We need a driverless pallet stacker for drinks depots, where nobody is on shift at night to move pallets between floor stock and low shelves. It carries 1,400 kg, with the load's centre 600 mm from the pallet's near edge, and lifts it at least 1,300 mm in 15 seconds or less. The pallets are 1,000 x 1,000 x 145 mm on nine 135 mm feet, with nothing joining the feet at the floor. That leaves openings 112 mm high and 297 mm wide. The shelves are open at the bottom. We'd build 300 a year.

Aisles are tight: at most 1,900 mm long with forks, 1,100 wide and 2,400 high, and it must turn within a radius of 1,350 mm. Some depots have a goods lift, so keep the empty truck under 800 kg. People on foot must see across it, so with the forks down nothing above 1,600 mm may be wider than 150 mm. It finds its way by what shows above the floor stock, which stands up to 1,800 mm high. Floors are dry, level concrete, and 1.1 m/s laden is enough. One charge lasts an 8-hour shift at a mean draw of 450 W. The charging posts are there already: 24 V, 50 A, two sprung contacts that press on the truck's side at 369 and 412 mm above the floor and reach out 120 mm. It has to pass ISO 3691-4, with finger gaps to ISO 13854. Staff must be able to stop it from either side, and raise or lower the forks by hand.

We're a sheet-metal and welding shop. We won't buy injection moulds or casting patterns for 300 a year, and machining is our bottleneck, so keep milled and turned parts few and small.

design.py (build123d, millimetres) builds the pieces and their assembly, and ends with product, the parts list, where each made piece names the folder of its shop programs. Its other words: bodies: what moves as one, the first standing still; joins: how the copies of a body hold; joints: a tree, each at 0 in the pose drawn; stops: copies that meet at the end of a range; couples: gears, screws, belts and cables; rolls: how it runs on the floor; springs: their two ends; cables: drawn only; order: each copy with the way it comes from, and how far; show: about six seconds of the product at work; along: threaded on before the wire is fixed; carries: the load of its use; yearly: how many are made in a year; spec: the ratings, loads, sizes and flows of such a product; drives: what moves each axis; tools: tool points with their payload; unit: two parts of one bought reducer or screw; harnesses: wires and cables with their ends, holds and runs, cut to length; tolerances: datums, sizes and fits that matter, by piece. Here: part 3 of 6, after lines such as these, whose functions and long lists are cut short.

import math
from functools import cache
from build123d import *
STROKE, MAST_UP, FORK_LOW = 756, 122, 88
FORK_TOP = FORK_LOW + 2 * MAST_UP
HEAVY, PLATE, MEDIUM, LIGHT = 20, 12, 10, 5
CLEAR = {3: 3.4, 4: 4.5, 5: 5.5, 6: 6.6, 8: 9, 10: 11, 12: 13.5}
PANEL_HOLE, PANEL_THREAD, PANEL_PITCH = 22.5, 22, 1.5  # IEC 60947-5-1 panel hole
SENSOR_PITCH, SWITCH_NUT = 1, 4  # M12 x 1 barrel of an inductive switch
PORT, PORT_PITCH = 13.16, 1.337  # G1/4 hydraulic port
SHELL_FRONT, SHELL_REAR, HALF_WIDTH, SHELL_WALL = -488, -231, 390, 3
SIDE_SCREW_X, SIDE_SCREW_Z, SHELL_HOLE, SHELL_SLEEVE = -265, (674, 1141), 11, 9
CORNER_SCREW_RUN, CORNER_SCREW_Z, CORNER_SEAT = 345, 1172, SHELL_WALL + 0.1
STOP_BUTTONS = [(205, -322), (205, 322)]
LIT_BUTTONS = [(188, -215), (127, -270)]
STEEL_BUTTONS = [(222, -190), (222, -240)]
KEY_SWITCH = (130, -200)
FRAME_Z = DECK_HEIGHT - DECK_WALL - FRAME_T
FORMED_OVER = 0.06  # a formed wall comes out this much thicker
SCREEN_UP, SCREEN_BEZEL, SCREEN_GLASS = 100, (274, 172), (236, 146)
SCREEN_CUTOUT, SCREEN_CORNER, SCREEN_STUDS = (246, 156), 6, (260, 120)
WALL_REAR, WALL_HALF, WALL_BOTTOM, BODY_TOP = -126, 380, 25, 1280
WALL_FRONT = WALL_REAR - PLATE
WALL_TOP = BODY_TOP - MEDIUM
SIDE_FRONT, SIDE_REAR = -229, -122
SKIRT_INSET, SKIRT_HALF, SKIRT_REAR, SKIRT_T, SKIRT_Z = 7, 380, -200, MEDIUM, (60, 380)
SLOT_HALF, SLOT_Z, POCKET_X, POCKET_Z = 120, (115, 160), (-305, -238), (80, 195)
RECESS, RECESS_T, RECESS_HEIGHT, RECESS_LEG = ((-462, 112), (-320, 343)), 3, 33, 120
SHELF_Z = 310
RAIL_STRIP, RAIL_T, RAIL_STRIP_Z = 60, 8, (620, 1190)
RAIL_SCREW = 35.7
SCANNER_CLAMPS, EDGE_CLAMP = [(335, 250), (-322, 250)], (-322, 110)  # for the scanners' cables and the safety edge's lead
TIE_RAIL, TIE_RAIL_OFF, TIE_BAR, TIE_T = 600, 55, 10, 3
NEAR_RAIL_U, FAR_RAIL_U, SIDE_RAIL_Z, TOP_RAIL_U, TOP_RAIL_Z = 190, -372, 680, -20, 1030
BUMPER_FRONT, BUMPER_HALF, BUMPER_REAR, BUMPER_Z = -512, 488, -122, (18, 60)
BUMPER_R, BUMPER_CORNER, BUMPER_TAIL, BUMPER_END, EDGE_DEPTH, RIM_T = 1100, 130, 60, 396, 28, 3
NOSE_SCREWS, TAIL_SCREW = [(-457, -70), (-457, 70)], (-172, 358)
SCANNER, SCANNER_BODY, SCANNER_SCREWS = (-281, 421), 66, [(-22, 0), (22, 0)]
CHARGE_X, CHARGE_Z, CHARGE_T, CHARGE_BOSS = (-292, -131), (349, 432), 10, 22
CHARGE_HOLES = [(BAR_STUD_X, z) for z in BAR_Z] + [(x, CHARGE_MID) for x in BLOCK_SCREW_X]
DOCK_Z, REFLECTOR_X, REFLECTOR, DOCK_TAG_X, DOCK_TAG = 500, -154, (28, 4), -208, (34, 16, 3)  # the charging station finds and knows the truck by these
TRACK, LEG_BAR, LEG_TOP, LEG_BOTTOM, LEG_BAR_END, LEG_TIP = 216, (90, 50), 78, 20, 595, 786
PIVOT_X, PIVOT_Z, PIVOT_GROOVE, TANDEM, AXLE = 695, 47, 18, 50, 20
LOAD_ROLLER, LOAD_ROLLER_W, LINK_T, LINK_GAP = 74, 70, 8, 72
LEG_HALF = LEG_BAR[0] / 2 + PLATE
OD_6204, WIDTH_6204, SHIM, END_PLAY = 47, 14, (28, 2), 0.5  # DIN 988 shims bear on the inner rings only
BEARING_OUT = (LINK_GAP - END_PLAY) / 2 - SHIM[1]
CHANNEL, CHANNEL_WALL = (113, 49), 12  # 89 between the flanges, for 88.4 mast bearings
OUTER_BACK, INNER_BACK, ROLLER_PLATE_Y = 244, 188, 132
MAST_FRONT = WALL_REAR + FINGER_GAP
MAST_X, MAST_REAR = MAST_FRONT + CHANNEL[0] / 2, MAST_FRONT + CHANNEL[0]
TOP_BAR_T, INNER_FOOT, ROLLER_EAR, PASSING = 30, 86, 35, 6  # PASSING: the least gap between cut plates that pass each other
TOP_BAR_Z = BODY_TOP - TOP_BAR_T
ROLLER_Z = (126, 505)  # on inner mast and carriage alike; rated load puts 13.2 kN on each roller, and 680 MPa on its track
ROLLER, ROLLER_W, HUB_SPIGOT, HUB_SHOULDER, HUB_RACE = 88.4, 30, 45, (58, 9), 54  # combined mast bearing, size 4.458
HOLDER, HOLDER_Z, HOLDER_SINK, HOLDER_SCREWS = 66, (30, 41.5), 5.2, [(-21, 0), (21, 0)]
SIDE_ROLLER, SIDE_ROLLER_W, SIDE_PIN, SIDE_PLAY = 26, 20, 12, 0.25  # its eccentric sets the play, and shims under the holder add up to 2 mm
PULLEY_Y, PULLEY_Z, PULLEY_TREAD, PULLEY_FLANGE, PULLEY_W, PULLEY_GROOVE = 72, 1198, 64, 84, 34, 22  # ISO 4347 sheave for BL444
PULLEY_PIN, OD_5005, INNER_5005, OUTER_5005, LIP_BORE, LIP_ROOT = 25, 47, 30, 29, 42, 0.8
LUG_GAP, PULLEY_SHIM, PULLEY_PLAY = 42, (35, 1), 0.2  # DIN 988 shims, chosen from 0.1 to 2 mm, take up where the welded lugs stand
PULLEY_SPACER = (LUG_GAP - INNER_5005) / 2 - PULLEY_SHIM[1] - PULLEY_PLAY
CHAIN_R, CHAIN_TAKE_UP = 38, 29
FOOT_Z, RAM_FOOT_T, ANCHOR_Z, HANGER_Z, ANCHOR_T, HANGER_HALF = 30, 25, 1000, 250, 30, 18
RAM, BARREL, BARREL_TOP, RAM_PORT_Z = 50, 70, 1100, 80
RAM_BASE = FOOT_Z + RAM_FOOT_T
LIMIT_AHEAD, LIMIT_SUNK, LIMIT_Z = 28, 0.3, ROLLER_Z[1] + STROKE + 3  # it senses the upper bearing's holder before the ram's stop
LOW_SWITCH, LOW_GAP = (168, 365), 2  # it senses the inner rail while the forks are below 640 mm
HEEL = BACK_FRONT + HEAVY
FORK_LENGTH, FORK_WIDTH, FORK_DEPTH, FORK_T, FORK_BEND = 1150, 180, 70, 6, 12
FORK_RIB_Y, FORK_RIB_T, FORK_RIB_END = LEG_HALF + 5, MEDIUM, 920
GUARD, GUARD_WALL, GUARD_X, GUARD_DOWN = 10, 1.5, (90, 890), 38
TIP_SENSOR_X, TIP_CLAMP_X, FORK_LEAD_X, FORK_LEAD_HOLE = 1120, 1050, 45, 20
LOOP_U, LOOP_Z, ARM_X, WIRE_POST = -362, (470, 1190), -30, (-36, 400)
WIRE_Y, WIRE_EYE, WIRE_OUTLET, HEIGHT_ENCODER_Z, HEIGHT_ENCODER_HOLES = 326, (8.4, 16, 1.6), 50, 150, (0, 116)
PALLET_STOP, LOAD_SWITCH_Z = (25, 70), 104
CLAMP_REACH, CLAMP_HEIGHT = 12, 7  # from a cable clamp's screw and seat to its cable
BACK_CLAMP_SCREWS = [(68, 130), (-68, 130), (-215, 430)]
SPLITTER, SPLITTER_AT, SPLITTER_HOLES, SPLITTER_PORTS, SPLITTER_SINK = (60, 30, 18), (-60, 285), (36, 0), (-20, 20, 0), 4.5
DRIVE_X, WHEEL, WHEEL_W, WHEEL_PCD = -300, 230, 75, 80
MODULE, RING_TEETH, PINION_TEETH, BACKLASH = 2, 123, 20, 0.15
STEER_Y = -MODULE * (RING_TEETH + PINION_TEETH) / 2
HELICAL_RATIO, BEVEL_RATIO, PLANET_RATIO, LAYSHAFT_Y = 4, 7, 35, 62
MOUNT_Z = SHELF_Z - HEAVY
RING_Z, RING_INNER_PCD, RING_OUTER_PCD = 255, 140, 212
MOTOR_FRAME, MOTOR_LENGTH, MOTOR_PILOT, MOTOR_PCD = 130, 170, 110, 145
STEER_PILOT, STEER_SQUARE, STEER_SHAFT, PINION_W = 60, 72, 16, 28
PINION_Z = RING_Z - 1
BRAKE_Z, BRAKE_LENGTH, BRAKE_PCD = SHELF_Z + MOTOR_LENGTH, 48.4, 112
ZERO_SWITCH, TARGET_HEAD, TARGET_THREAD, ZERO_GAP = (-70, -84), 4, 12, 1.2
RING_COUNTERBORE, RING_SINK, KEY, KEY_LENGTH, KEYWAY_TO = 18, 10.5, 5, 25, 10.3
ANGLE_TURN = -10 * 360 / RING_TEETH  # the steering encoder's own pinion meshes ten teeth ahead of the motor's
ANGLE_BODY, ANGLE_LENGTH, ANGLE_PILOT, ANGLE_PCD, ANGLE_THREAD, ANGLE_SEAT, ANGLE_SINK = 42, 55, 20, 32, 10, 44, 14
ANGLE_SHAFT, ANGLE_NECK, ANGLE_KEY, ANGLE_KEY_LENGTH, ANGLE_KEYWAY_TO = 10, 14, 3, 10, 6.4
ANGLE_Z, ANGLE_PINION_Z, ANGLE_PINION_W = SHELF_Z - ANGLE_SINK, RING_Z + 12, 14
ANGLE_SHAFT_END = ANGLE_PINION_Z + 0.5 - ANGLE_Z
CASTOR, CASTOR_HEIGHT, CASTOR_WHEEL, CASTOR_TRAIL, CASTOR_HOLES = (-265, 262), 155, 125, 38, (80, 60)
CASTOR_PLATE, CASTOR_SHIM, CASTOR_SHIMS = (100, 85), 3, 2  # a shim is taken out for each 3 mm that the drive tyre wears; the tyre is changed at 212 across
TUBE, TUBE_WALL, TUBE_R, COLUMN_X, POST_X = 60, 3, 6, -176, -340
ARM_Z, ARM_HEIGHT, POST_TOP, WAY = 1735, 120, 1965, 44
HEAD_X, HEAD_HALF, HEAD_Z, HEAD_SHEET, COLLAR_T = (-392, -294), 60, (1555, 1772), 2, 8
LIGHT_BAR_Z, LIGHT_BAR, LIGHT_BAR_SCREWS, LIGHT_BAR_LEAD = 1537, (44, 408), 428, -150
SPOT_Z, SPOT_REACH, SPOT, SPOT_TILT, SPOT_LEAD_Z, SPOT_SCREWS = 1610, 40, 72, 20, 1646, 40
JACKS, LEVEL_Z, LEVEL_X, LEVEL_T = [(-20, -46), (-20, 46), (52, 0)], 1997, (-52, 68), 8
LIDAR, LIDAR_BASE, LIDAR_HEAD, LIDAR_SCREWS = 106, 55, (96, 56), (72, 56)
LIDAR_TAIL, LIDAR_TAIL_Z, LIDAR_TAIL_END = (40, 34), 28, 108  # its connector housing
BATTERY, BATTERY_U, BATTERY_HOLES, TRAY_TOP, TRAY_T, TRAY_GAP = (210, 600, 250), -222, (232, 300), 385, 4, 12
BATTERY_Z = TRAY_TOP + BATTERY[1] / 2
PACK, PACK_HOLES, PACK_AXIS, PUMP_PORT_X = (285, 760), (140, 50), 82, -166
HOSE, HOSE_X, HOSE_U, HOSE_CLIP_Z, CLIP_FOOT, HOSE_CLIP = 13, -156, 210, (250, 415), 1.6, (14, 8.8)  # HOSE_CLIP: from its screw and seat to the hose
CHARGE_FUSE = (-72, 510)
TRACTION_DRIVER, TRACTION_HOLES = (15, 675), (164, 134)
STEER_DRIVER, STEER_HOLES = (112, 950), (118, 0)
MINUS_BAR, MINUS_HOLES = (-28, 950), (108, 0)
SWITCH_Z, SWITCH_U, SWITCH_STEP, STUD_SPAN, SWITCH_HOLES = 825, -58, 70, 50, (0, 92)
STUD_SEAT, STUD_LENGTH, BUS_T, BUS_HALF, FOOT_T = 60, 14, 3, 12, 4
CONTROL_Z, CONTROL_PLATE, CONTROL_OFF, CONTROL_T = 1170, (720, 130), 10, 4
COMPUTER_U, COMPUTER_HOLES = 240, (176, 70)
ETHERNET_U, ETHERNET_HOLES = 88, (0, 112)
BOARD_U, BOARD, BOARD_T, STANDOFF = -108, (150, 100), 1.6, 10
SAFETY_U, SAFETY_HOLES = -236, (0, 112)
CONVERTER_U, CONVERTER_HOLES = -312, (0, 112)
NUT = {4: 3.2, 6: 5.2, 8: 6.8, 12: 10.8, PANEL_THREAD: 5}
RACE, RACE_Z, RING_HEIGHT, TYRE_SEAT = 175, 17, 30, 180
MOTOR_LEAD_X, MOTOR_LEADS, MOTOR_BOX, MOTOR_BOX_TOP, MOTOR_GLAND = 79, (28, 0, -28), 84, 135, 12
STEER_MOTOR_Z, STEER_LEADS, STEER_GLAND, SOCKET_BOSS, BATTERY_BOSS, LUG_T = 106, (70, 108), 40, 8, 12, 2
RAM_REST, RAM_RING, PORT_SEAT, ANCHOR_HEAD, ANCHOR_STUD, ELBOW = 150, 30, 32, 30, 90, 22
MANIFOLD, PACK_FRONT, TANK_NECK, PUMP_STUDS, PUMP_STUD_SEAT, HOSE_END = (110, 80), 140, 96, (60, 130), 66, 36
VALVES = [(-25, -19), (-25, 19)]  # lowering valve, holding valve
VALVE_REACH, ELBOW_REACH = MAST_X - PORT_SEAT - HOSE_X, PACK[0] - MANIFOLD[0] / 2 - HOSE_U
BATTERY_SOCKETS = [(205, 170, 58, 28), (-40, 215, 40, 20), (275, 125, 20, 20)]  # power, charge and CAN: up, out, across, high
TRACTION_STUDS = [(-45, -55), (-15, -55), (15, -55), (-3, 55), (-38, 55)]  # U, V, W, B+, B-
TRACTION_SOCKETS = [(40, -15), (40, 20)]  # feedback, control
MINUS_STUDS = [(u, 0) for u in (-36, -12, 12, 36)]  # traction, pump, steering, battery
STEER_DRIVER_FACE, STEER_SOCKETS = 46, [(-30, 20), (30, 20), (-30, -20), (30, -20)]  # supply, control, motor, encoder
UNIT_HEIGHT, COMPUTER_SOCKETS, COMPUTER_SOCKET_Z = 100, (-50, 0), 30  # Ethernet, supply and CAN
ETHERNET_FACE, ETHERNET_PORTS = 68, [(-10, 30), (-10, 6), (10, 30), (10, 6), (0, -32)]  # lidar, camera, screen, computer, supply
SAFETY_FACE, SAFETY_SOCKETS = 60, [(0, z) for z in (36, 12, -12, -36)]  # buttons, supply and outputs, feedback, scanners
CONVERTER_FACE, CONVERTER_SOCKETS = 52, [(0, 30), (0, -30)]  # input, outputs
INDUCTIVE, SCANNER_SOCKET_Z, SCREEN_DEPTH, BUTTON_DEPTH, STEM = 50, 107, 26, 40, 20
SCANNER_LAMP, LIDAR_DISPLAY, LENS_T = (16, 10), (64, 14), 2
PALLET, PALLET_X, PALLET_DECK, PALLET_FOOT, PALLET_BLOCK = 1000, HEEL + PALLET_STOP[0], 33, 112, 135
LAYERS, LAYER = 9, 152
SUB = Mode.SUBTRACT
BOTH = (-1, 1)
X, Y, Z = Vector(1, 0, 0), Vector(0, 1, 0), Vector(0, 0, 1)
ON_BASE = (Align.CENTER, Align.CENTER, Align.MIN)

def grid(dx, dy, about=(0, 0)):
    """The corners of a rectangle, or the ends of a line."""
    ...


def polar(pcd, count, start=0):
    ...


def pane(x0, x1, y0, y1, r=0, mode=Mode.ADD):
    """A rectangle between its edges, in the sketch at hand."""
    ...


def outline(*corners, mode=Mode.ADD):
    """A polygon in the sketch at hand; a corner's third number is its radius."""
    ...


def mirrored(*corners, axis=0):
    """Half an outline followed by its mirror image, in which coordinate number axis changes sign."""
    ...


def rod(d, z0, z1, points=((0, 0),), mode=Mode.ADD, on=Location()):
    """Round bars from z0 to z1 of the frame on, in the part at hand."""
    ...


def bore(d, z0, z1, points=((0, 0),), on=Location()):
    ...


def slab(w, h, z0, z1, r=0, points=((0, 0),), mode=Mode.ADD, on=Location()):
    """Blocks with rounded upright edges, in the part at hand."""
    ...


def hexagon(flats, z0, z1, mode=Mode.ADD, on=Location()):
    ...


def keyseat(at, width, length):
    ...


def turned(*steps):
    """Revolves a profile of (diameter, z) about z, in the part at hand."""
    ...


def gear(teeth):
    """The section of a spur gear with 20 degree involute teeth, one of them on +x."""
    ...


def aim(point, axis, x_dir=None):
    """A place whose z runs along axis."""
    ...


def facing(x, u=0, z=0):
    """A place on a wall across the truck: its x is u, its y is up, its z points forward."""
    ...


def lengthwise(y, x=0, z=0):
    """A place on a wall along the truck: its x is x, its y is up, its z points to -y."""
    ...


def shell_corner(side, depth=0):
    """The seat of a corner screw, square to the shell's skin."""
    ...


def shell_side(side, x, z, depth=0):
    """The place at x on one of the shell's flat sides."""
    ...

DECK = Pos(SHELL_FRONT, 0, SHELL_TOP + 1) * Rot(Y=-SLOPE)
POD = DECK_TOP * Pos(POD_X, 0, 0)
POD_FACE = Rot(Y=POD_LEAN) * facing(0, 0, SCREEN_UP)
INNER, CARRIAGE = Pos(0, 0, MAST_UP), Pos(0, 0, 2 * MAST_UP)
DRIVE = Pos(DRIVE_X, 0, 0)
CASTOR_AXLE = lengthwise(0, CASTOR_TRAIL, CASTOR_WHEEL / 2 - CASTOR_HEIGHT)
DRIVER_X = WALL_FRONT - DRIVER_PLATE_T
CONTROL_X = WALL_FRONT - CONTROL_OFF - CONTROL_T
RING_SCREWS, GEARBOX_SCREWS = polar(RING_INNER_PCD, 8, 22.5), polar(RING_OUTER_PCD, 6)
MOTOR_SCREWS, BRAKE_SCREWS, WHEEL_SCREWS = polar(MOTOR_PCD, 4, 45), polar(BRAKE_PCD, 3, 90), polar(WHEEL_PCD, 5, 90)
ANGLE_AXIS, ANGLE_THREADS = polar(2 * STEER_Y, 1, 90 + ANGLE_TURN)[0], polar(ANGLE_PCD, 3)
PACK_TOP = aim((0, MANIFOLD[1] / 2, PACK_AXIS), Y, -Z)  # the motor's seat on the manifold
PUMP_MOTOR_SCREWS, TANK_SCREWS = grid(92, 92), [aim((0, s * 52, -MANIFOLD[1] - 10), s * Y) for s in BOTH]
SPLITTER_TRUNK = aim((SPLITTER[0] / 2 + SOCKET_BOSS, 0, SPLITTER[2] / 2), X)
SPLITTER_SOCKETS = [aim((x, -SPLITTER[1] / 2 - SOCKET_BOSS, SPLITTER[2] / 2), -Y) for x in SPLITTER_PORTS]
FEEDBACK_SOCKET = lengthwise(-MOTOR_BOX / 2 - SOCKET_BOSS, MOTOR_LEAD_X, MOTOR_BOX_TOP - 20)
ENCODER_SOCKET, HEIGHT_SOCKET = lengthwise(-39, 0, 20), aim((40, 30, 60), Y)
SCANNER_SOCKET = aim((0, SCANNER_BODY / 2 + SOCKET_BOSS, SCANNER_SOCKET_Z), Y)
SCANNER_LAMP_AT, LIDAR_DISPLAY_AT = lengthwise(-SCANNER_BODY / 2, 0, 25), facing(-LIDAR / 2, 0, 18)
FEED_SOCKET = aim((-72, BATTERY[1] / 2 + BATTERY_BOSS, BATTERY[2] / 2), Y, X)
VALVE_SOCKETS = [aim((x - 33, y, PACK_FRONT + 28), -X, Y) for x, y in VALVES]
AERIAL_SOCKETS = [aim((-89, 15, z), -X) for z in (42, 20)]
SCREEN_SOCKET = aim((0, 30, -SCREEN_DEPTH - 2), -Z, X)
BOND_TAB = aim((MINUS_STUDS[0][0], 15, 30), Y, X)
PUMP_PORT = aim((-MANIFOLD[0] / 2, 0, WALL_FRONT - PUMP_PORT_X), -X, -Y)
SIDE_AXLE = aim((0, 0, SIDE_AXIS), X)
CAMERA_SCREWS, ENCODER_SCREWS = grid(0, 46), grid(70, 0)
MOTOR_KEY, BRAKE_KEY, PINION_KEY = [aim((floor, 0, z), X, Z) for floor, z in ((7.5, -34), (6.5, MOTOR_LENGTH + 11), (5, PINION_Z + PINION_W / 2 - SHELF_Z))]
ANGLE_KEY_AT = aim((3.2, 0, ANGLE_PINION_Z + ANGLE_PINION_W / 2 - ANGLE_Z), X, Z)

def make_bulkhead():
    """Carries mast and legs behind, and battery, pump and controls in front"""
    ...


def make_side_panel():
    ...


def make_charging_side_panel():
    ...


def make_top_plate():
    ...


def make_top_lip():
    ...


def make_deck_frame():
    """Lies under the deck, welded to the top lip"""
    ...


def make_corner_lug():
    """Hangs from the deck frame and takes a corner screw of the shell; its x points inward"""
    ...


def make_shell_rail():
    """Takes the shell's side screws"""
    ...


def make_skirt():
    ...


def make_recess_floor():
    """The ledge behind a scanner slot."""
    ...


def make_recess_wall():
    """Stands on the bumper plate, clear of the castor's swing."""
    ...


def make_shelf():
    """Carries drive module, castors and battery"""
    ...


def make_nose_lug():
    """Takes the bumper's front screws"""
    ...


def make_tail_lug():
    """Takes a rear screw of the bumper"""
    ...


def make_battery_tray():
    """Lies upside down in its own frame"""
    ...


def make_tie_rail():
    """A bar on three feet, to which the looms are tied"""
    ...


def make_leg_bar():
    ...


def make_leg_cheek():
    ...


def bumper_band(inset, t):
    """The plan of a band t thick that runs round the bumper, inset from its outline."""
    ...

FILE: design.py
@cache
def make_mast_roller():
    """The outer ring, with its row of cylindrical rollers."""
    low, high = HUB_SHOULDER[1] + 0.05, HUB_SHOULDER[1] + ROLLER_W
    with BuildPart() as roller:
        turned((HUB_RACE + 0.1, low), (ROLLER, low, 3), (ROLLER, high, 3), (HUB_RACE + 0.1, high))
    return roller.part


@cache
def make_side_roller_holder():
    """Shuts the bearing, and carries the side roller on an eccentric pin."""
    lip = HUB_SHOULDER[1] + ROLLER_W + 0.1
    with BuildPart() as holder:
        turned((0, HOLDER_Z[0]), (HUB_RACE, HOLDER_Z[0]), (HUB_RACE, lip), (HOLDER, lip), (HOLDER, HOLDER_Z[1], 1), (0, HOLDER_Z[1]))
        slab(SIDE_ROLLER_W + 0.2, SIDE_ROLLER + 1, *HOLDER_Z, mode=SUB)
        rod(SIDE_PIN, -SIDE_ROLLER_W / 2 - 3.5, SIDE_ROLLER_W / 2 + 3.5, on=SIDE_AXLE)
        with Locations(*[(x, y, HOLDER_Z[1]) for x, y in HOLDER_SCREWS]):
            CounterBoreHole(CLEAR[5] / 2, 9.5 / 2, HOLDER_SINK)
    return holder.part


@cache
def make_castor_plate():
    with BuildPart() as plate:
        slab(*CASTOR_PLATE, -3, 0, 7.5)
        turned((0, -3), (46, -3), (59, -8), (12, -8), (12, -17.2), (18, -17.2), (12, -20.2), (0, -20.2))  # upper race and king pin
        bore(CLEAR[8], -3, 0, grid(*CASTOR_HOLES))
    return plate.part


@cache
def make_castor_fork():
    with BuildPart() as fork:
        with BuildSketch(Plane.YZ):
            pane(-25, 25, -130, -14, 7.5)
            pane(-22, 22, -140, -17, 4.5, SUB)
        extrude(amount=CASTOR_WHEEL, both=True)
        with BuildSketch(Plane.XZ):
            outline((-32, -14), (-32, -25), (CASTOR_TRAIL - 5, -106, 10), (CASTOR_TRAIL + 17, -106, 12), (32, -14))
        extrude(amount=CASTOR_WHEEL, both=True, mode=Mode.INTERSECT)
        turned((0, -14), (64, -14), (59, -8.1), (0, -8.1))  # lower race
        bore(12.2, -17, -8)
        rod(10, -33, 33, on=CASTOR_AXLE)
        for start in (25, -31.5):
            hexagon(16, start, start + 6.5, on=CASTOR_AXLE)
    return fork.part


@cache
def make_castor_wheel():
    with BuildPart() as wheel:
        turned(*mirrored((10.2, -21.8), (22, -21.8), (22, -8), (82, -8), (86, -18.5), (CASTOR_WHEEL, -18.5, 6), axis=1))
    return wheel.part


def make_slewing_inner_ring():
    top = MOUNT_Z - RING_Z
    with BuildPart() as ring:
        turned((100, 4), (174, 4), (174, top), (MOTOR_PILOT - 0.06, top), (MOTOR_PILOT - 0.06, top + 3), (MOTOR_PILOT - 2, top + 4), (100, top + 4))
        with Locations((0, 0, RACE_Z)):
            Torus(RACE / 2, 6)  # the row of balls
        bore(10, top - 22, top, RING_SCREWS)
    return ring.part


def make_slewing_gear_ring():
    with BuildPart() as ring:
        extrude(Rot(Z=90) * gear(RING_TEETH), 25, dir=Z)
        rod(236, 25, RING_HEIGHT)
        bore(RACE + 1, 0, RING_HEIGHT)
        with Locations((0, 0, RACE_Z)):
            Torus(RACE / 2, 6.1, mode=SUB)
        with Locations(*[(x, y, RING_HEIGHT) for x, y in GEARBOX_SCREWS]):
            CounterBoreHole(CLEAR[10] / 2, RING_COUNTERBORE / 2, RING_SINK)
        bore(6, RING_HEIGHT - TARGET_THREAD, RING_HEIGHT, [ZERO_SWITCH])
    return ring.part


def make_gearbox_case():
    """A helical stage within the flange, and a spiral bevel stage beside the wheel."""
    axle = aim((0, 0, WHEEL / 2), Y)
    with BuildPart() as case:
        turned((0, 235), (170, 235), (176, 239), (234, 239), (234, RING_Z), (RACE + 0.9, RING_Z), (RACE + 0.9, RING_Z + 3), (86, RING_Z + 3), (80, 284), (0, 284))
        for z, width, depth in ((WHEEL / 2, 84, 52), (236, 118, 40)):
            with BuildSketch(Plane.XY.offset(z)):
                pane(-width / 2, width / 2, 44, 44 + depth, 16)
        loft(ruled=True)
        with BuildSketch(Plane.XY.offset(WHEEL / 2)):
            outline((0, 13), (56, 13), (62, 42), (80, 42), (80, 100, 12), (0, 100))
        revolve(axis=Axis(axle.position, Y))
        rod(112, 100, 104, on=axle)  # bearing cover
        rod(10, 104, 108, polar(94, 6), on=axle)
        bore(45.1, 13, 90, on=axle)
        bore(142, 72.4, 86.1, on=axle)
        bore(40.1, 239.9, 284)
        bore(48.2, 265.9, 276.1)
        bore(100, 239.9, 252.1, [(0, LAYSHAFT_Y)])
        bore(20.1, 164.9, 240, [(0, LAYSHAFT_Y)])
        bore(10, 239, RING_Z, GEARBOX_SCREWS)
    return case.part


def make_gearbox_input():
    with BuildPart() as shaft:
        turned((0, 240), (24.6, 240), (24.6, 252.5), (40, 252.5), (40, 266), (48, 266), (48, 276), (40, 276), (40, 296), (22, 296), (22, 254), (0, 254))
        slab(13.9, 6, 256, 296, points=[(6.95, 0)], mode=SUB)
    return shaft.part


def make_gearbox_layshaft():
    """The helical wheel on the bevel pinion's shaft, drawn at their pitch circles."""
    with BuildPart() as shaft:
        turned((0, 165), (16, 165), (20, 185), (20, 240), (99, 240), (99, 252), (0, 252))
    return shaft.part


def make_gearbox_output():
    """Its z runs to -y, like the wheel's."""
    with BuildPart() as shaft:
        turned((0, -89), (45, -89), (45, -86), (140, -86), (140, -72.5), (45, -72.5), (45, -12), (104, -12), (104, 4), (45, 4), (45, 12), (0, 12))
        bore(10, -12, 4, WHEEL_SCREWS)
    return shaft.part


def make_drive_wheel_hub():
    half = WHEEL_W / 2
    with BuildPart() as hub:
        turned((45.05, 4), (150, 4, 6), (158, -half), (TYRE_SEAT, -half), (TYRE_SEAT, half), (158, half), (150, 16, 6), (45.05, 16))
        bore(CLEAR[10], 4, 16, WHEEL_SCREWS)
    return hub.part


def make_drive_tyre():
    with BuildPart() as tyre:
        turned(*mirrored((TYRE_SEAT, -WHEEL_W / 2), (WHEEL, 2 - WHEEL_W / 2, 8), axis=1))
    return tyre.part


def make_traction_motor():
    with BuildPart() as motor:
        slab(MOTOR_FRAME, MOTOR_FRAME, 0, 12, 10)
        with BuildSketch(Plane.XY.offset(12)):
            RectangleRounded(MOTOR_FRAME, MOTOR_FRAME, 10)
            with GridLocations(MOTOR_FRAME, MOTOR_FRAME, 2, 2):
                RectangleRounded(46, 46, 9, mode=SUB)
            with GridLocations(14, MOTOR_FRAME, 5, 2):  # cooling grooves
                Rectangle(6, 6, mode=SUB)
        extrude(amount=MOTOR_LENGTH - 12)
        rod(MOTOR_PILOT - 0.04, -5, 0)
        slab(30, MOTOR_BOX, 95, MOTOR_BOX_TOP, 5, [(MOTOR_LEAD_X, 0)])  # lead box
        rod(18, MOTOR_BOX_TOP, MOTOR_BOX_TOP + MOTOR_GLAND, [(MOTOR_LEAD_X, y) for y in MOTOR_LEADS])
        rod(12, -SOCKET_BOSS, 0, on=FEEDBACK_SOCKET)
        bore(25.1, -5, MOTOR_LENGTH)
        bore(71, 39.9, 130.1)
        bore(CLEAR[8], 0, 12, MOTOR_SCREWS)
        bore(6, MOTOR_LENGTH - 15, MOTOR_LENGTH, BRAKE_SCREWS)
    return motor.part


def make_traction_rotor():
    top = MOTOR_LENGTH
    with BuildPart() as rotor:
        turned((0, -55), (20, -55), (21.98, -54), (21.98, -6), (25, -6), (25, 40), (70, 40), (70, 130), (25, 130), (25, top),
               (20, top), (20, top + 24), (10, top + 24), (10, top + 70), (0, top + 70))
        keyseat(MOTOR_KEY, 6, 32)
        keyseat(BRAKE_KEY, 6, 14)
    return rotor.part


def make_brake_body():
    with BuildPart() as brake:
        turned((35, 9.1), (127, 9.1), (127, 16), (128, 16), (128, BRAKE_LENGTH - 1.3), (125.4, BRAKE_LENGTH), (35, BRAKE_LENGTH))
        rod(10, 0, 10, BRAKE_SCREWS)
        with BuildSketch(Plane.XY.offset(BRAKE_LENGTH)):  # the hand release's yoke and lever, drawn in one with the body
            Circle(50)
            pane(-120, 0, -7, 7, 3)
            Circle(43, mode=SUB)
            pane(6, 60, -60, 60, mode=SUB)
        extrude(amount=5)
        slab(30, 18, BRAKE_LENGTH - 3, BRAKE_LENGTH + 8, 6, [(-110, 0)])
        bore(6.4, 0, BRAKE_LENGTH, BRAKE_SCREWS)
        bore(4, BRAKE_LENGTH - 10, BRAKE_LENGTH, ENCODER_SCREWS)
    return brake.part


def make_brake_disc():
    with BuildPart() as disc:
        turned((20, 0), (100, 0), (100, 9), (34, 9), (34, 20), (20, 20))
        slab(12.8, 6, 0, 20, points=[(6.4, 0)], mode=SUB)
    return disc.part


def make_traction_encoder():
    with BuildPart() as encoder:
        turned((10.2, 0), (58, 0), (58, 36, 4), (0, 36), (0, 24), (10.2, 24))
        slab(14, 16, 0, 2, 3, grid(68, 0))
        rod(12, -19, 0, on=ENCODER_SOCKET)
        bore(CLEAR[4], 0, 2, ENCODER_SCREWS)
    return encoder.part


def make_steering_gearbox():
    with BuildPart() as case:
        slab(88, 88, 0, 10, 8)
        turned((0, -4), (STEER_PILOT - 0.04, -4), (STEER_PILOT - 0.04, 0), (80, 0), (80, 82), (0, 82))
        slab(62, 62, 82, STEER_MOTOR_Z, 6)
        bore(22.1, -4, 30)
        bore(60.2, 29.9, 70.1)
        bore(14.1, 70, STEER_MOTOR_Z)
        bore(CLEAR[6], 0, 10, grid(STEER_SQUARE, STEER_SQUARE))
    return case.part


def make_steering_motor():
    with BuildPart() as motor:
        slab(60, 60, 0, 92, 8)
        slab(58, 58, 92, 124, 12)  # encoder cap
        for z in STEER_LEADS:
            rod(14, 0, STEER_GLAND, on=aim((0, 0, z), X))
        bore(14.1, 0, 110.1)
        bore(35, 17.9, 78.1)
    return motor.part


def make_steering_rotor():
    """With the sun shaft, which reaches down to the planet carrier."""
    sun = 70.2 - STEER_MOTOR_Z
    with BuildPart() as rotor:
        turned((0, sun), (14, sun), (14, 18), (34, 18), (34, 78), (14, 78), (14, 110), (0, 110))
    return rotor.part


def make_steering_shaft():
    low, shoulder = PINION_Z + 0.5 - SHELF_Z, PINION_Z + PINION_W - SHELF_Z
    with BuildPart() as shaft:
        turned((0, low), (STEER_SHAFT - 0.01, low), (STEER_SHAFT - 0.01, shoulder), (22, shoulder), (22, 30), (60, 30), (60, 70), (0, 70))
        keyseat(PINION_KEY, KEY, KEY_LENGTH)
        bore(5, low, low + 14)
    return shaft.part


def make_steering_encoder():
    with BuildPart() as encoder:
        turned((0, -3), (ANGLE_PILOT - 0.02, -3), (ANGLE_PILOT - 0.02, 0), (ANGLE_BODY, 0), (ANGLE_BODY, ANGLE_LENGTH, 2), (0, ANGLE_LENGTH))
        rod(12, ANGLE_LENGTH, ANGLE_LENGTH + SOCKET_BOSS)
        bore(ANGLE_NECK + 0.1, -3, 4)
        bore(22.1, 3.9, 24.1)  # its two ball bearings
        bore(4, 0, ANGLE_THREAD, ANGLE_THREADS)
    return encoder.part


def make_encoder_shaft():
    shoulder = ANGLE_PINION_Z + ANGLE_PINION_W - ANGLE_Z
    with BuildPart() as shaft:
        turned((0, ANGLE_SHAFT_END), (ANGLE_SHAFT - 0.01, ANGLE_SHAFT_END), (ANGLE_SHAFT - 0.01, shoulder), (ANGLE_NECK, shoulder), (ANGLE_NECK, 4), (22, 4), (22, 24), (0, 24))
        keyseat(ANGLE_KEY_AT, ANGLE_KEY, ANGLE_KEY_LENGTH)
        bore(4, ANGLE_SHAFT_END, ANGLE_SHAFT_END + ANGLE_THREAD)
    return shaft.part


# ---------------------------------------------------------------- bought hydraulics

def make_ram_barrel():
    top = BARREL_TOP - RAM_BASE
    with BuildPart() as barrel:
        turned((0, 0), (BARREL, 0), (BARREL, top - 45), (80, top - 45), (80, top - 2), (76, top), (RAM + 0.1, top),
               (RAM + 0.1, RAM_REST + STROKE + RAM_RING), (58, RAM_REST + STROKE + RAM_RING), (58, RAM_REST), (30, RAM_REST), (30, 20), (0, 20))
        bore(12, 0, 17)
        port = facing(0, 0, RAM_PORT_Z - RAM_BASE)
        bore(PORT, 10, BARREL, on=port)
        bore(24, PORT_SEAT, BARREL, on=port)
    return barrel.part


def make_ram_rod():
    low, top = RAM_BASE + RAM_REST, TOP_BAR_Z
    with BuildPart() as ram:
        turned((0, low), (57.9, low), (57.9, low + RAM_RING), (RAM, low + RAM_RING), (RAM, top - 1), (RAM - 2, top), (0, top))
        bore(5, low, low + RAM_RING, polar(57, 3))  # oil passes the stop ring
        bore(12, top - 25, top)
    return ram.part


@cache
def make_elbow(reach):
    """Screws into a G1/4 port; the hose leaves along its x."""
    with BuildPart() as elbow:
        rod(PORT, -12, 0)
        hexagon(19, 0, reach - 10)
        slab(ELBOW, ELBOW, reach - 10, reach + 10, 3)
        bore(7, -12, reach)
        bore(PORT, 0, ELBOW / 2, on=aim((0, 0, reach), X))
    return elbow.part


@cache
def make_hose_end():
    """A G1/4 swivel nipple with its crimped ferrule."""
    with BuildPart() as end:
        rod(PORT, -9, 0)
        hexagon(19, 0, 10)
        rod(18, 10, HOSE_END)
        bore(6.4, -9, HOSE_END)
    return end.part


def make_pack_manifold():
    with BuildPart() as block:
        slab(PACK_HOLES[0] + 22, MANIFOLD[1], 0, 6, 6)
        slab(*MANIFOLD, 6, PACK_FRONT, 4)
        rod(36, PACK_FRONT, PACK_FRONT + 55, VALVES)  # coils
        rod(18, PACK_FRONT + 55, PACK_FRONT + 70, VALVES)  # knobs for lowering by hand
        for at in VALVE_SOCKETS:
            slab(18, 16, -20, 0, 2, on=at)
        hexagon(22, PACK_FRONT, PACK_FRONT + 28, on=Pos(28, 12))  # relief valve
        hexagon(19, PACK_FRONT, PACK_FRONT + 8, on=Pos(28, -20))  # check valve
        rod(TANK_NECK, -MANIFOLD[1] - 20, -MANIFOLD[1], on=PACK_TOP)
        bore(6, -14, 0, PUMP_MOTOR_SCREWS, PACK_TOP)
        for at in TANK_SCREWS:
            bore(6, -16, 0, on=PACK_TOP * at)
        bore(CLEAR[8], 0, 6, grid(*PACK_HOLES))
        bore(PORT, -14, 0, on=PUMP_PORT)
    return block.part


def make_pack_motor():
    with BuildPart() as motor:
        slab(108, 108, 0, 8, 8)
        bore(CLEAR[6], 0, 8, PUMP_MOTOR_SCREWS)
        turned((0, 8), (104, 8), (114, 18), (114, 150), (118, 150), (118, 186, 10), (40, 186), (40, 194), (0, 194))
        for z in PUMP_STUDS:
            rod(18, 0, PUMP_STUD_SEAT, on=facing(0, 0, z))
            rod(8, 0, PUMP_STUD_SEAT + STUD_LENGTH, on=facing(0, 0, z))
    return motor.part


def make_pack_tank():
    """Drawn with its oil."""
    top = -MANIFOLD[1]
    with BuildPart() as tank:
        turned((TANK_NECK, top), (104, top), (104, top - 22), (146, top - 34, 8), (146, top - 280, 20), (0, top - 280), (0, top - 21), (TANK_NECK, top - 21))
        rod(32, 68, 92, on=facing(0, 0, top - 60))  # filler and breather
        for at in TANK_SCREWS:
            bore(CLEAR[6], -6, 0, on=at)
    return tank.part


@cache
def make_chain_anchor():
    with BuildPart() as anchor:
        rod(12, -ANCHOR_STUD, 0)
        slab(16, 22, 0, ANCHOR_HEAD, 3)
        slab(16, 4.4, 12, ANCHOR_HEAD, points=grid(0, 8.7), mode=SUB)  # ISO 4347 clevis for BL444
        rod(5.1, -12, 12, on=lengthwise(0, 0, ANCHOR_HEAD - 7))
    return anchor.part


# ---------------------------------------------------------------- bought electrics

def foot(w, h, d, spacing):
    """A unit's mounting plate with its screw holes, in the part at hand."""
    slab(w, h, 0, FOOT_T, 4)
    bore(CLEAR[d], 0, FOOT_T, grid(*spacing))


def studs(d, points, top):
    """Terminal studs on bosses that rise from top, in the part at hand."""
    rod(2.2 * d, top, STUD_SEAT, points)
    rod(d, STUD_SEAT, STUD_SEAT + STUD_LENGTH, points)


def make_battery():
    w, h, depth = BATTERY
    with BuildPart() as battery:
        foot(BATTERY_HOLES[0] + 18, BATTERY_HOLES[1] + 60, 8, BATTERY_HOLES)
        slab(w, h, 0, depth, 5)
        for y, z, across, high in BATTERY_SOCKETS:
            slab(2 * BATTERY_BOSS, across, z - high / 2, z + high / 2, 2, [(w / 2, y)])
        slab(24, 22, -BATTERY_BOSS, 0, 2, on=FEED_SOCKET)
        for z in (60, depth - 60):  # handles
            slab(110, 44, z - 6, z + 6, 10, [(0, h / 2)])
            slab(90, 13, z - 6, z + 6, 3, [(0, h / 2 + 6.5)], SUB)
    return battery.part


def make_traction_driver():
    with BuildPart() as driver:
        foot(180, 150, 5, TRACTION_HOLES)
        slab(148, 146, FOOT_T, 52, 10)
        studs(8, TRACTION_STUDS, 52)
        slab(24, 14, 52, STUD_SEAT, 2, TRACTION_SOCKETS)
    return driver.part


def make_steering_driver():
    with BuildPart() as driver:
        foot(130, 76, 5, STEER_HOLES)
        slab(104, 76, FOOT_T, STEER_DRIVER_FACE - 6, 3)
        slab(24, 12, STEER_DRIVER_FACE - 6, STEER_DRIVER_FACE, 1, STEER_SOCKETS)
    return driver.part


@cache
def make_contactor():
    with BuildPart() as contactor:
        foot(40, 106, 5, SWITCH_HOLES)
        slab(50, 56, FOOT_T, 32, 14)
        slab(46, 76, 32, 54, 6)
        studs(8, grid(0, STUD_SPAN), 54)
        slab(14, 10, 54, STUD_SEAT, 1)  # coil socket
    return contactor.part


@cache
def make_fuse_holder():
    with BuildPart() as holder:
        foot(30, 106, 5, SWITCH_HOLES)
        slab(28, 76, FOOT_T, 50, 6)
        studs(8, grid(0, STUD_SPAN), 50)
        slab(18, 22, 50, STUD_SEAT + 2, 2)  # the fuse link
    return holder.part


def make_minus_bar():
    with BuildPart() as bar:
        foot(122, 34, 5, MINUS_HOLES)
        slab(94, 30, FOOT_T, 54, 5)
        studs(8, MINUS_STUDS, 54)
        slab(6.3, 0.8, 0, 8, on=BOND_TAB)
    return bar.part


def make_computer():
    with BuildPart() as computer:
        foot(188, UNIT_HEIGHT, 4, COMPUTER_HOLES)
        slab(162, UNIT_HEIGHT, FOOT_T, 58, 3)
        slab(5, UNIT_HEIGHT, 50, 58, points=[(x, 0) for x in range(-70, 71, 10)], mode=SUB)  # fins
        slab(20, 4, COMPUTER_SOCKET_Z - 8, COMPUTER_SOCKET_Z + 8, points=[(x, -UNIT_HEIGHT / 2) for x in COMPUTER_SOCKETS])
        for at in AERIAL_SOCKETS:
            rod(6.3, -SOCKET_BOSS, 0, on=at)
    return computer.part


def make_ethernet_switch():
    with BuildPart() as switch:
        foot(44, 124, 4, ETHERNET_HOLES)
        slab(44, UNIT_HEIGHT, FOOT_T, ETHERNET_FACE - 2, 2)
        slab(16, 15, ETHERNET_FACE - 2, ETHERNET_FACE, points=ETHERNET_PORTS)
    return switch.part

def make_safety_controller():
    with BuildPart() as unit:
        foot(84, 124, 4, SAFETY_HOLES)
        slab(84, UNIT_HEIGHT, FOOT_T, SAFETY_FACE - 4, 3)
        slab(78, 12, SAFETY_FACE - 4, SAFETY_FACE, 1, SAFETY_SOCKETS)
    return unit.part


def make_converter():
    with BuildPart() as unit:
        foot(46, 124, 4, CONVERTER_HOLES)
        slab(46, UNIT_HEIGHT, FOOT_T, CONVERTER_FACE - 4, 2)
        slab(36, 14, CONVERTER_FACE - 4, CONVERTER_FACE, 1, CONVERTER_SOCKETS)
    return unit.part


def make_height_encoder():
    with BuildPart() as encoder:
        foot(50, 132, 6, HEIGHT_ENCODER_HOLES)
        slab(50, 80, FOOT_T, 100, 8)
        rod(10, 0, WIRE_OUTLET, on=aim((5, 0, WIRE_POST[0] - WALL_REAR), Y))  # wire outlet
        rod(40, 0, 52, on=aim((0, 0, 60), X))
        rod(10, -30, 0, on=HEIGHT_SOCKET)
    return encoder.part


@cache
def make_inductive_switch():
    with BuildPart() as switch:
        rod(12, 0, 40)
        rod(10, 40, INDUCTIVE)
    return switch.part


@cache
def make_switch_nut():
    with BuildPart() as nut:
        hexagon(17, 0, SWITCH_NUT)
        bore(12, 0, SWITCH_NUT)
    return nut.part


@cache
def make_block_sensor():
    with BuildPart() as sensor:
        slab(28, 32, 0, 10, 3)
        bore(CLEAR[4], 0, 10, grid(0, 22))
    return sensor.part


def make_sensor_splitter():
    with BuildPart() as splitter:
        slab(SPLITTER[0], SPLITTER[1], 0, SPLITTER[2], 4)
        rod(12, -SOCKET_BOSS, 0, on=SPLITTER_TRUNK)
        for at in SPLITTER_SOCKETS:
            rod(10, -SOCKET_BOSS, 0, on=at)
        bore(CLEAR[4], 0, SPLITTER[2], grid(*SPLITTER_HOLES))
        bore(8, SPLITTER[2] - SPLITTER_SINK, SPLITTER[2], grid(*SPLITTER_HOLES))
    return splitter.part


def make_safety_edge():
    """A hollow rubber profile with a switching strip inside, drawn solid"""
    with BuildPart() as edge:
        extrude(bumper_band(0, EDGE_DEPTH), BUMPER_Z[1] - BUMPER_Z[0], dir=Z)
        core = bumper_band(EDGE_DEPTH / 2, EDGE_DEPTH / 2)
        fillet([e for e in edge.edges().filter_by(Plane.XY) if core.distance_to(((e @ 0.3).X, (e @ 0.3).Y, 0)) > 0.4 * EDGE_DEPTH], 16)
    return edge.part


@cache
def make_scanner_body():
    with BuildPart() as body:
        slab(SCANNER_BODY, SCANNER_BODY, 0, 58, 14)
        turned((0, 58), (30, 58), (30, 98), (66, 98), (64, 120, 6), (0, 120))
        rod(12, -2 * SOCKET_BOSS, 0, on=SCANNER_SOCKET)
        slab(*SCANNER_LAMP, -LENS_T / 2, 0, 3, mode=SUB, on=SCANNER_LAMP_AT)
        bore(5, 0, 10, SCANNER_SCREWS)
    return body.part


@cache
def make_scanner_window():
    with BuildPart() as window:
        turned((30, 58), (54, 58), (64, 98), (30, 98))
    return window.part


@cache
def make_scanner_cap():
    with BuildPart() as cap:
        turned((0, 120), (52, 120), (50, 123), (0, 123))
    return cap.part


def make_lidar_base():
    with BuildPart() as base:
        slab(LIDAR, LIDAR + 10, 0, LIDAR_BASE, 12)
        chamfer(base.edges().group_by(Axis.Z)[-1], 4)
        slab(*LIDAR_TAIL, -LIDAR_TAIL_END, 0, 4, on=facing(0, 0, LIDAR_TAIL_Z))
        chamfer(base.edges().group_by(Axis.X)[-1], 2)
        rod(12, -SOCKET_BOSS, 0)
        slab(*LIDAR_DISPLAY, -LENS_T / 2, 0, 3, mode=SUB, on=LIDAR_DISPLAY_AT)
        bore(5, 0, 12, grid(*LIDAR_SCREWS))
    return base.part


@cache
def make_status_lens(w, h):
    with BuildPart() as lens:
        slab(w, h, -LENS_T / 2, LENS_T / 2, 3)
        chamfer(lens.edges().group_by(Axis.Z)[-1], 0.5)
    return lens.part


def make_lidar_window():
    with BuildPart() as head:
        turned((0, 0), (LIDAR_HEAD[0], 0), (*LIDAR_HEAD, 6), (0, LIDAR_HEAD[1]))
    return head.part


def make_camera():
    """Looks along -z."""
    with BuildPart() as camera:
        slab(30, 100, -24, 0, 12)
        bore(14, -24, -23, [(0, -32), (0, 0), (0, 32)])
        bore(4, -8, 0, CAMERA_SCREWS)
    return camera.part


def make_spotlight():
    with BuildPart() as lamp:
        turned((0, -20), (52, -20), (68, -8), (68, 20), (60, 20), (60, 16), (0, 16))
        slab(3, 70, -20, -14, points=[(x, 0) for x in (-20, -12, 12, 20)], mode=SUB)  # fins
        rod(14, -SPOT / 2, SPOT / 2, on=aim((0, 0, 0), X))
        for side in BOTH:
            rod(14, SPOT / 2, SPOT / 2 + HEAD_SHEET, on=aim((0, 0, 0), side * X))
            bore(5, SPOT / 2 - 10, SPOT, on=aim((0, 0, 0), side * X))
    return lamp.part


def make_spotlight_lens():
    with BuildPart() as lens:
        turned((0, 16), (60, 16), (60, 32, 14), (0, 34))
    return lens.part


@cache
def make_light_bar_base():
    with BuildPart() as base:
        foot(LIGHT_BAR[0], LIGHT_BAR_SCREWS + 16, 3, (0, LIGHT_BAR_SCREWS))
    return base.part


@cache
def make_light_bar_lens():
    with BuildPart() as lens:
        slab(*LIGHT_BAR, FOOT_T, 20, 12)
        fillet(lens.edges().group_by(Axis.Z)[-1], 10)
    return lens.part


def make_touchscreen():
    with BuildPart() as screen:
        slab(*SCREEN_BEZEL, 0, 4, 10)
        slab(SCREEN_GLASS[0] + 3, SCREEN_GLASS[1] + 3, 2, 4, 2, mode=SUB)
        slab(SCREEN_CUTOUT[0] - 2, SCREEN_CUTOUT[1] - 2, -SCREEN_DEPTH, 0, 5)
        rod(4, -9, 0, grid(*SCREEN_STUDS))
        slab(16, 15, -2, 0, on=SCREEN_SOCKET)
    return screen.part


def make_screen_glass():
    with BuildPart() as glass:
        slab(*SCREEN_GLASS, 2, 4, 2)
    return glass.part


@cache
def make_stop_body():
    with BuildPart() as body:
        turned((0, -BUTTON_DEPTH), (20, -BUTTON_DEPTH), (20, -14), (PANEL_THREAD, -14), (PANEL_THREAD, 0), (60, 0), (58, 2), (29.5, 3), (29.5, 12, 1), (0, 12))
    return body.part


@cache
def make_stop_head():
    with BuildPart() as head:
        turned((0, 12), (18, 12), (18, 20), (40, 20, 1.5), (40, 39, 9), (0, 39))
    return head.part


@cache
def make_push_button():
    with BuildPart() as button:
        turned((0, -BUTTON_DEPTH), (20, -BUTTON_DEPTH), (20, -14), (PANEL_THREAD, -14), (PANEL_THREAD, 0), (29.5, 0), (29.5, 10, 2), (23, 10), (23, 13, 2), (0, 13))
    return button.part


def make_key_switch():
    with BuildPart() as switch:
        add(make_push_button())
        with BuildSketch(Plane.XZ):
            outline(*mirrored((4, 12), (4, 22), (12, 28, 3), (11, 48, 8)))
        extrude(amount=1.2, both=True)
    return switch.part


@cache
def make_indicator():
    with BuildPart() as lamp:
        turned((0, -STEM), (PANEL_THREAD, -STEM), (PANEL_THREAD, 0), (38, 0), (38, 12), (34, 13), (33, 68, 13), (0, 68))
    return lamp.part


@cache
def make_antenna():
    with BuildPart() as puck:
        turned((0, -STEM), (PANEL_THREAD, -STEM), (PANEL_THREAD, 0), (72, 0), (68, 14, 8), (0, 15))
    return puck.part


def make_docking_reflector():
    d, t = REFLECTOR
    with BuildPart() as reflector:
        turned((0, 0), (d, 0), (d, t, 1), (d - 4, t), (d - 4, t - 0.5), (0, t - 0.5))
    return reflector.part


def make_docking_tag():
    w, h, t = DOCK_TAG
    with BuildPart() as tag:
        slab(w, h, 0, t, 3)
        fillet(tag.edges().group_by(Axis.Z)[-1], 1)
    return tag.part


def make_buzzer():
    with BuildPart() as buzzer:
        turned((0, -STEM), (PANEL_THREAD, -STEM), (PANEL_THREAD, 0), (30, 0), (30, 8, 2), (8, 8), (8, 5), (0, 5))
    return buzzer.part


# ---------------------------------------------------------------- what it carries

def make_pallet():
    """On nine feet, without the cross runners that would meet the legs when it is let down"""
    step = (PALLET - PALLET_BLOCK) / 2
    with BuildPart() as pallet:
        slab(PALLET, PALLET, 0, PALLET_DECK, 25)
        slab(PALLET_BLOCK, PALLET_BLOCK, -PALLET_FOOT, 0, 25, [(i * step, j * step) for i in (-1, 0, 1) for j in (-1, 0, 1)])
    return pallet.part


def make_cartons():
    """Layers of cartons, laid in bond and wrapped in film."""
    with BuildPart() as load:
        slab(PALLET - 12, PALLET - 12, 0, LAYERS * LAYER - 4)
        for k in range(LAYERS):
            along, across = (3, 4) if k % 2 else (4, 3)
            with Locations((0, 0, k * LAYER + 4 * bool(k))):
                with GridLocations(PALLET / along, PALLET / across, along, across):
                    Box(PALLET / along - 5, PALLET / across - 5, LAYER - 4 * bool(k), align=ON_BASE)
    return load.part


# ---------------------------------------------------------------- assembly

def on(frame, points, z=0):
    return [frame * Pos(x, y, z) for x, y in points]


def both_sides(outer, t):
    """The two places of a lengthwise plate t thick whose outer face lies at y = -outer and +outer."""
    return [lengthwise(t - outer), lengthwise(outer)]


FLIP = Rot(X=180)
WALL, DRIVERS, CONTROLS = facing(WALL_FRONT), facing(DRIVER_X), facing(CONTROL_X)
BACK = CARRIAGE * aim((HEEL, 0, 0), X, Y)
MOTOR, STEER = DRIVE * Pos(0, 0, SHELF_Z), DRIVE * Pos(0, STEER_Y, SHELF_Z)
ANGLE_ENCODER = DRIVE * Pos(*ANGLE_AXIS, ANGLE_Z)
ANGLE_ROTOR, ANGLE_PINION = (DRIVE * Pos(*ANGLE_AXIS, z) * Rot(Z=ANGLE_TURN) for z in (ANGLE_Z, ANGLE_PINION_Z))
BRAKE = DRIVE * Pos(0, 0, BRAKE_Z)
ENCODER = BRAKE * Pos(0, 0, BRAKE_LENGTH)
DRIVE_AXLE = lengthwise(0, DRIVE_X, WHEEL / 2)
LOAD_AXLES = [lengthwise(s * TRACK, PIVOT_X + i * TANDEM, LOAD_ROLLER / 2) for s in BOTH for i in BOTH]
LOAD_BEARINGS = [at * Pos(0, 0, z) for at in LOAD_AXLES for z in (-BEARING_OUT, BEARING_OUT - WIDTH_6204)]
CASTORS = [Pos(CASTOR[0], s * CASTOR[1], CASTOR_HEIGHT) for s in BOTH]
HUBS = ([INNER * aim((MAST_X, s * INNER_BACK, z), s * Y, X) for s in BOTH for z in ROLLER_Z]
        + [CARRIAGE * aim((MAST_X, s * ROLLER_PLATE_Y, z), s * Y, X) for s in BOTH for z in ROLLER_Z])
INNER_RAILS = [INNER * Pos(MAST_X, s * INNER_BACK, INNER_FOOT) * Rot(Z=90 + 90 * s) for s in BOTH]
PULLEYS = [INNER * aim((MAST_X, s * PULLEY_Y, PULLEY_Z), s * Y, X) for s in BOTH]
PULLEY_SHIMS = [at * way * Pos(0, 0, z) for z in (INNER_5005 / 2 + PULLEY_SPACER, LUG_GAP / 2 + MEDIUM) for at in PULLEYS for way in (Location(), FLIP)]
ANCHORS = ([Pos(MAST_X - CHAIN_R, s * PULLEY_Y, ANCHOR_Z) for s in BOTH] + [CARRIAGE * Pos(MAST_X + CHAIN_R, s * PULLEY_Y, HANGER_Z) for s in BOTH])
ANCHOR_RISE = ANCHOR_T + NUT[12] + CHAIN_TAKE_UP
FORKS = [Pos(HEEL, s * TRACK, FORK_TOP) * FLIP for s in BOTH]
GUARD_Y = TRACK - FORK_RIB_Y - FORK_RIB_T - GUARD / 2
PACK_AT = facing(WALL_FRONT, *PACK)
PUMP_MOTOR = PACK_AT * PACK_TOP
BURST_VALVE, PUMP_ELBOW = facing(MAST_X - PORT_SEAT, 0, RAM_PORT_Z), PACK_AT * PUMP_PORT
HOSE_ENDS = [at * aim((ELBOW / 2, 0, reach), X, Y) for at, reach in ((BURST_VALVE, VALVE_REACH), (PUMP_ELBOW, ELBOW_REACH))]
HOSE_CLIPS = on(WALL, [(HOSE_U + HOSE_CLIP[0], z) for z in HOSE_CLIP_Z])
BATTERY_AT = facing(WALL_FRONT, BATTERY_U, BATTERY_Z)
CHARGER = lengthwise(-HALF_WIDTH)
CAP, LEVEL = Pos(POST_X, 0, POST_TOP), Pos(POST_X, 0, LEVEL_Z)
LIGHT_BARS = [aim((COLUMN_X, s * TUBE / 2, LIGHT_BAR_Z), s * Y, -s * X) for s in BOTH]
HEIGHT_ENCODER = aim((WALL_REAR, WIRE_Y - 5, HEIGHT_ENCODER_Z), X, Y)
WIRE_STUD = CARRIAGE * aim((WIRE_POST[0], 0, WIRE_POST[1]), Y)
ZERO_AT = DRIVE * Pos(*ZERO_SWITCH, RING_Z + RING_HEIGHT + TARGET_HEAD + ZERO_GAP)
LIMIT_AT = aim((MAST_X - LIMIT_AHEAD, OUTER_BACK - CHANNEL_WALL + LIMIT_SUNK, LIMIT_Z), Y)
LOW_AT = facing(MAST_FRONT - LOW_GAP, *LOW_SWITCH)
CLAMPS = [WALL * Pos(EDGE_CLAMP[0] + CLAMP_REACH, EDGE_CLAMP[1]), aim((WALL_REAR, -LOOP_U - CLAMP_REACH, LOOP_Z[1]), X, -Y),
          BACK * Pos(-LOOP_U - CLAMP_REACH, LOOP_Z[0], ARM_X - HEEL) * Rot(Z=180),
          *[BACK * Pos(-u, z) * Rot(Z=turn) for (u, z), turn in zip(BACK_CLAMP_SCREWS, (0, 180, 180))],
          *[at * Pos(TIP_CLAMP_X, CLAMP_REACH, FORK_T) * Rot(Z=90) for at in FORKS],
          *on(WALL, [(u + CLAMP_REACH, z) for u, z in SCANNER_CLAMPS])]
FUSE_TERMINALS = on(WALL, grid(0, STUD_SPAN, CHARGE_FUSE), STUD_SEAT)
SPLITTER_SEAT, LOAD_SWITCH = BACK * Pos(-SPLITTER_AT[0], SPLITTER_AT[1]), BACK * Pos(0, LOAD_SWITCH_Z)
PUMP_TERMINALS = [PUMP_MOTOR * facing(-PUMP_STUD_SEAT, 0, z) for z in PUMP_STUDS]
CHARGE_TERMINALS = [at * FLIP for at in on(CHARGER, CHARGE_HOLES[:2], -CHARGE_BOSS - NUT[6])]
COMPUTER, ETHERNET, SAFETY, CONVERTER = on(CONTROLS, [(u, CONTROL_Z) for u in (COMPUTER_U, ETHERNET_U, SAFETY_U, CONVERTER_U)])
BOARD_AT = CONTROLS * Pos(BOARD_U, CONTROL_Z, STANDOFF)
SCREEN = POD * POD_FACE * Pos(0, 0, FORMED_OVER)
DECK_CONTROLS = [*STOP_BUTTONS, *LIT_BUTTONS, *STEEL_BUTTONS, KEY_SWITCH]


def shell_rail_place(side):
    seat = shell_side(side, SIDE_SCREW_X, 0, SHELL_WALL + RAIL_T * (side < 0))
    return seat * Rot(Y=180 * (side > 0)) * Pos(RAIL_SCREW, 0, RAIL_T) * Rot(Y=180)


def corner_lug_place(side):
    seat = Plane(shell_corner(side, CORNER_SEAT))
    return aim(seat.origin - seat.x_dir * MEDIUM / 2, seat.x_dir, -seat.z_dir)


def recess_wall_place(side):
    start, end = [Vector(x, side * y, SLOT_Z[0]) for x, y in RECESS]
    return aim(start, (end - start).cross(Z), end - start) * Pos(0, 0, -RECESS_T * (side < 0))


if __name__ == "__main__":
    assembly = Compound(children=[
        facing(WALL_REAR) * make_bulkhead(),  # Bulkhead-1
        lengthwise(-WALL_HALF) * make_charging_side_panel(),  # Charging side panel-1
        lengthwise(HALF_WIDTH) * make_side_panel(),  # Side panel-1
        Pos(0, 0, WALL_TOP) * make_top_plate(),  # Top plate-1
        facing(SIDE_FRONT + LIGHT) * make_top_lip(),  # Top lip-1
        DECK * Pos(0, 0, FRAME_Z) * make_deck_frame(),  # Deck frame-1
        *[corner_lug_place(s) * make_corner_lug() for s in BOTH],  # Corner lug
        *[shell_rail_place(s) * make_shell_rail() for s in BOTH],  # Shell rail
        Location() * make_skirt(),  # Skirt-1
        *[aim((0, 0, SLOT_Z[0] - RECESS_T * (s > 0)), s * Z, X) * make_recess_floor() for s in BOTH],  # Recess floor
        *[recess_wall_place(s) * make_recess_wall() for s in BOTH],  # Recess wall
        Pos(0, 0, SHELF_Z) * make_shelf(),  # Shelf-1
        Pos(0, 0, SKIRT_Z[0]) * make_nose_lug(),  # Nose lug-1
        *[Pos(TAIL_SCREW[0], s * TAIL_SCREW[1], SKIRT_Z[0]) * make_tail_lug() for s in BOTH],  # Tail lug
        Pos(WALL_FRONT - TRAY_GAP, -BATTERY_U, TRAY_TOP) * FLIP * make_battery_tray(),  # Battery tray-1
        *[aim((WALL_FRONT, TIE_T / 2 - u, SIDE_RAIL_Z), -Y, Z) * make_tie_rail() for u in (NEAR_RAIL_U, FAR_RAIL_U)],  # Tie rail
        aim((WALL_FRONT, -TOP_RAIL_U, TOP_RAIL_Z - TIE_T / 2), Z, Y) * make_tie_rail(),  # Tie rail-3
        *[Pos(WALL_REAR, s * TRACK, LEG_TOP - LEG_BAR[1] / 2) * make_leg_bar() for s in BOTH],  # Leg bar
        *[Pos(0, s * TRACK) * at * make_leg_cheek() for s in BOTH for at in both_sides(LEG_HALF, PLATE)],  # Leg cheek
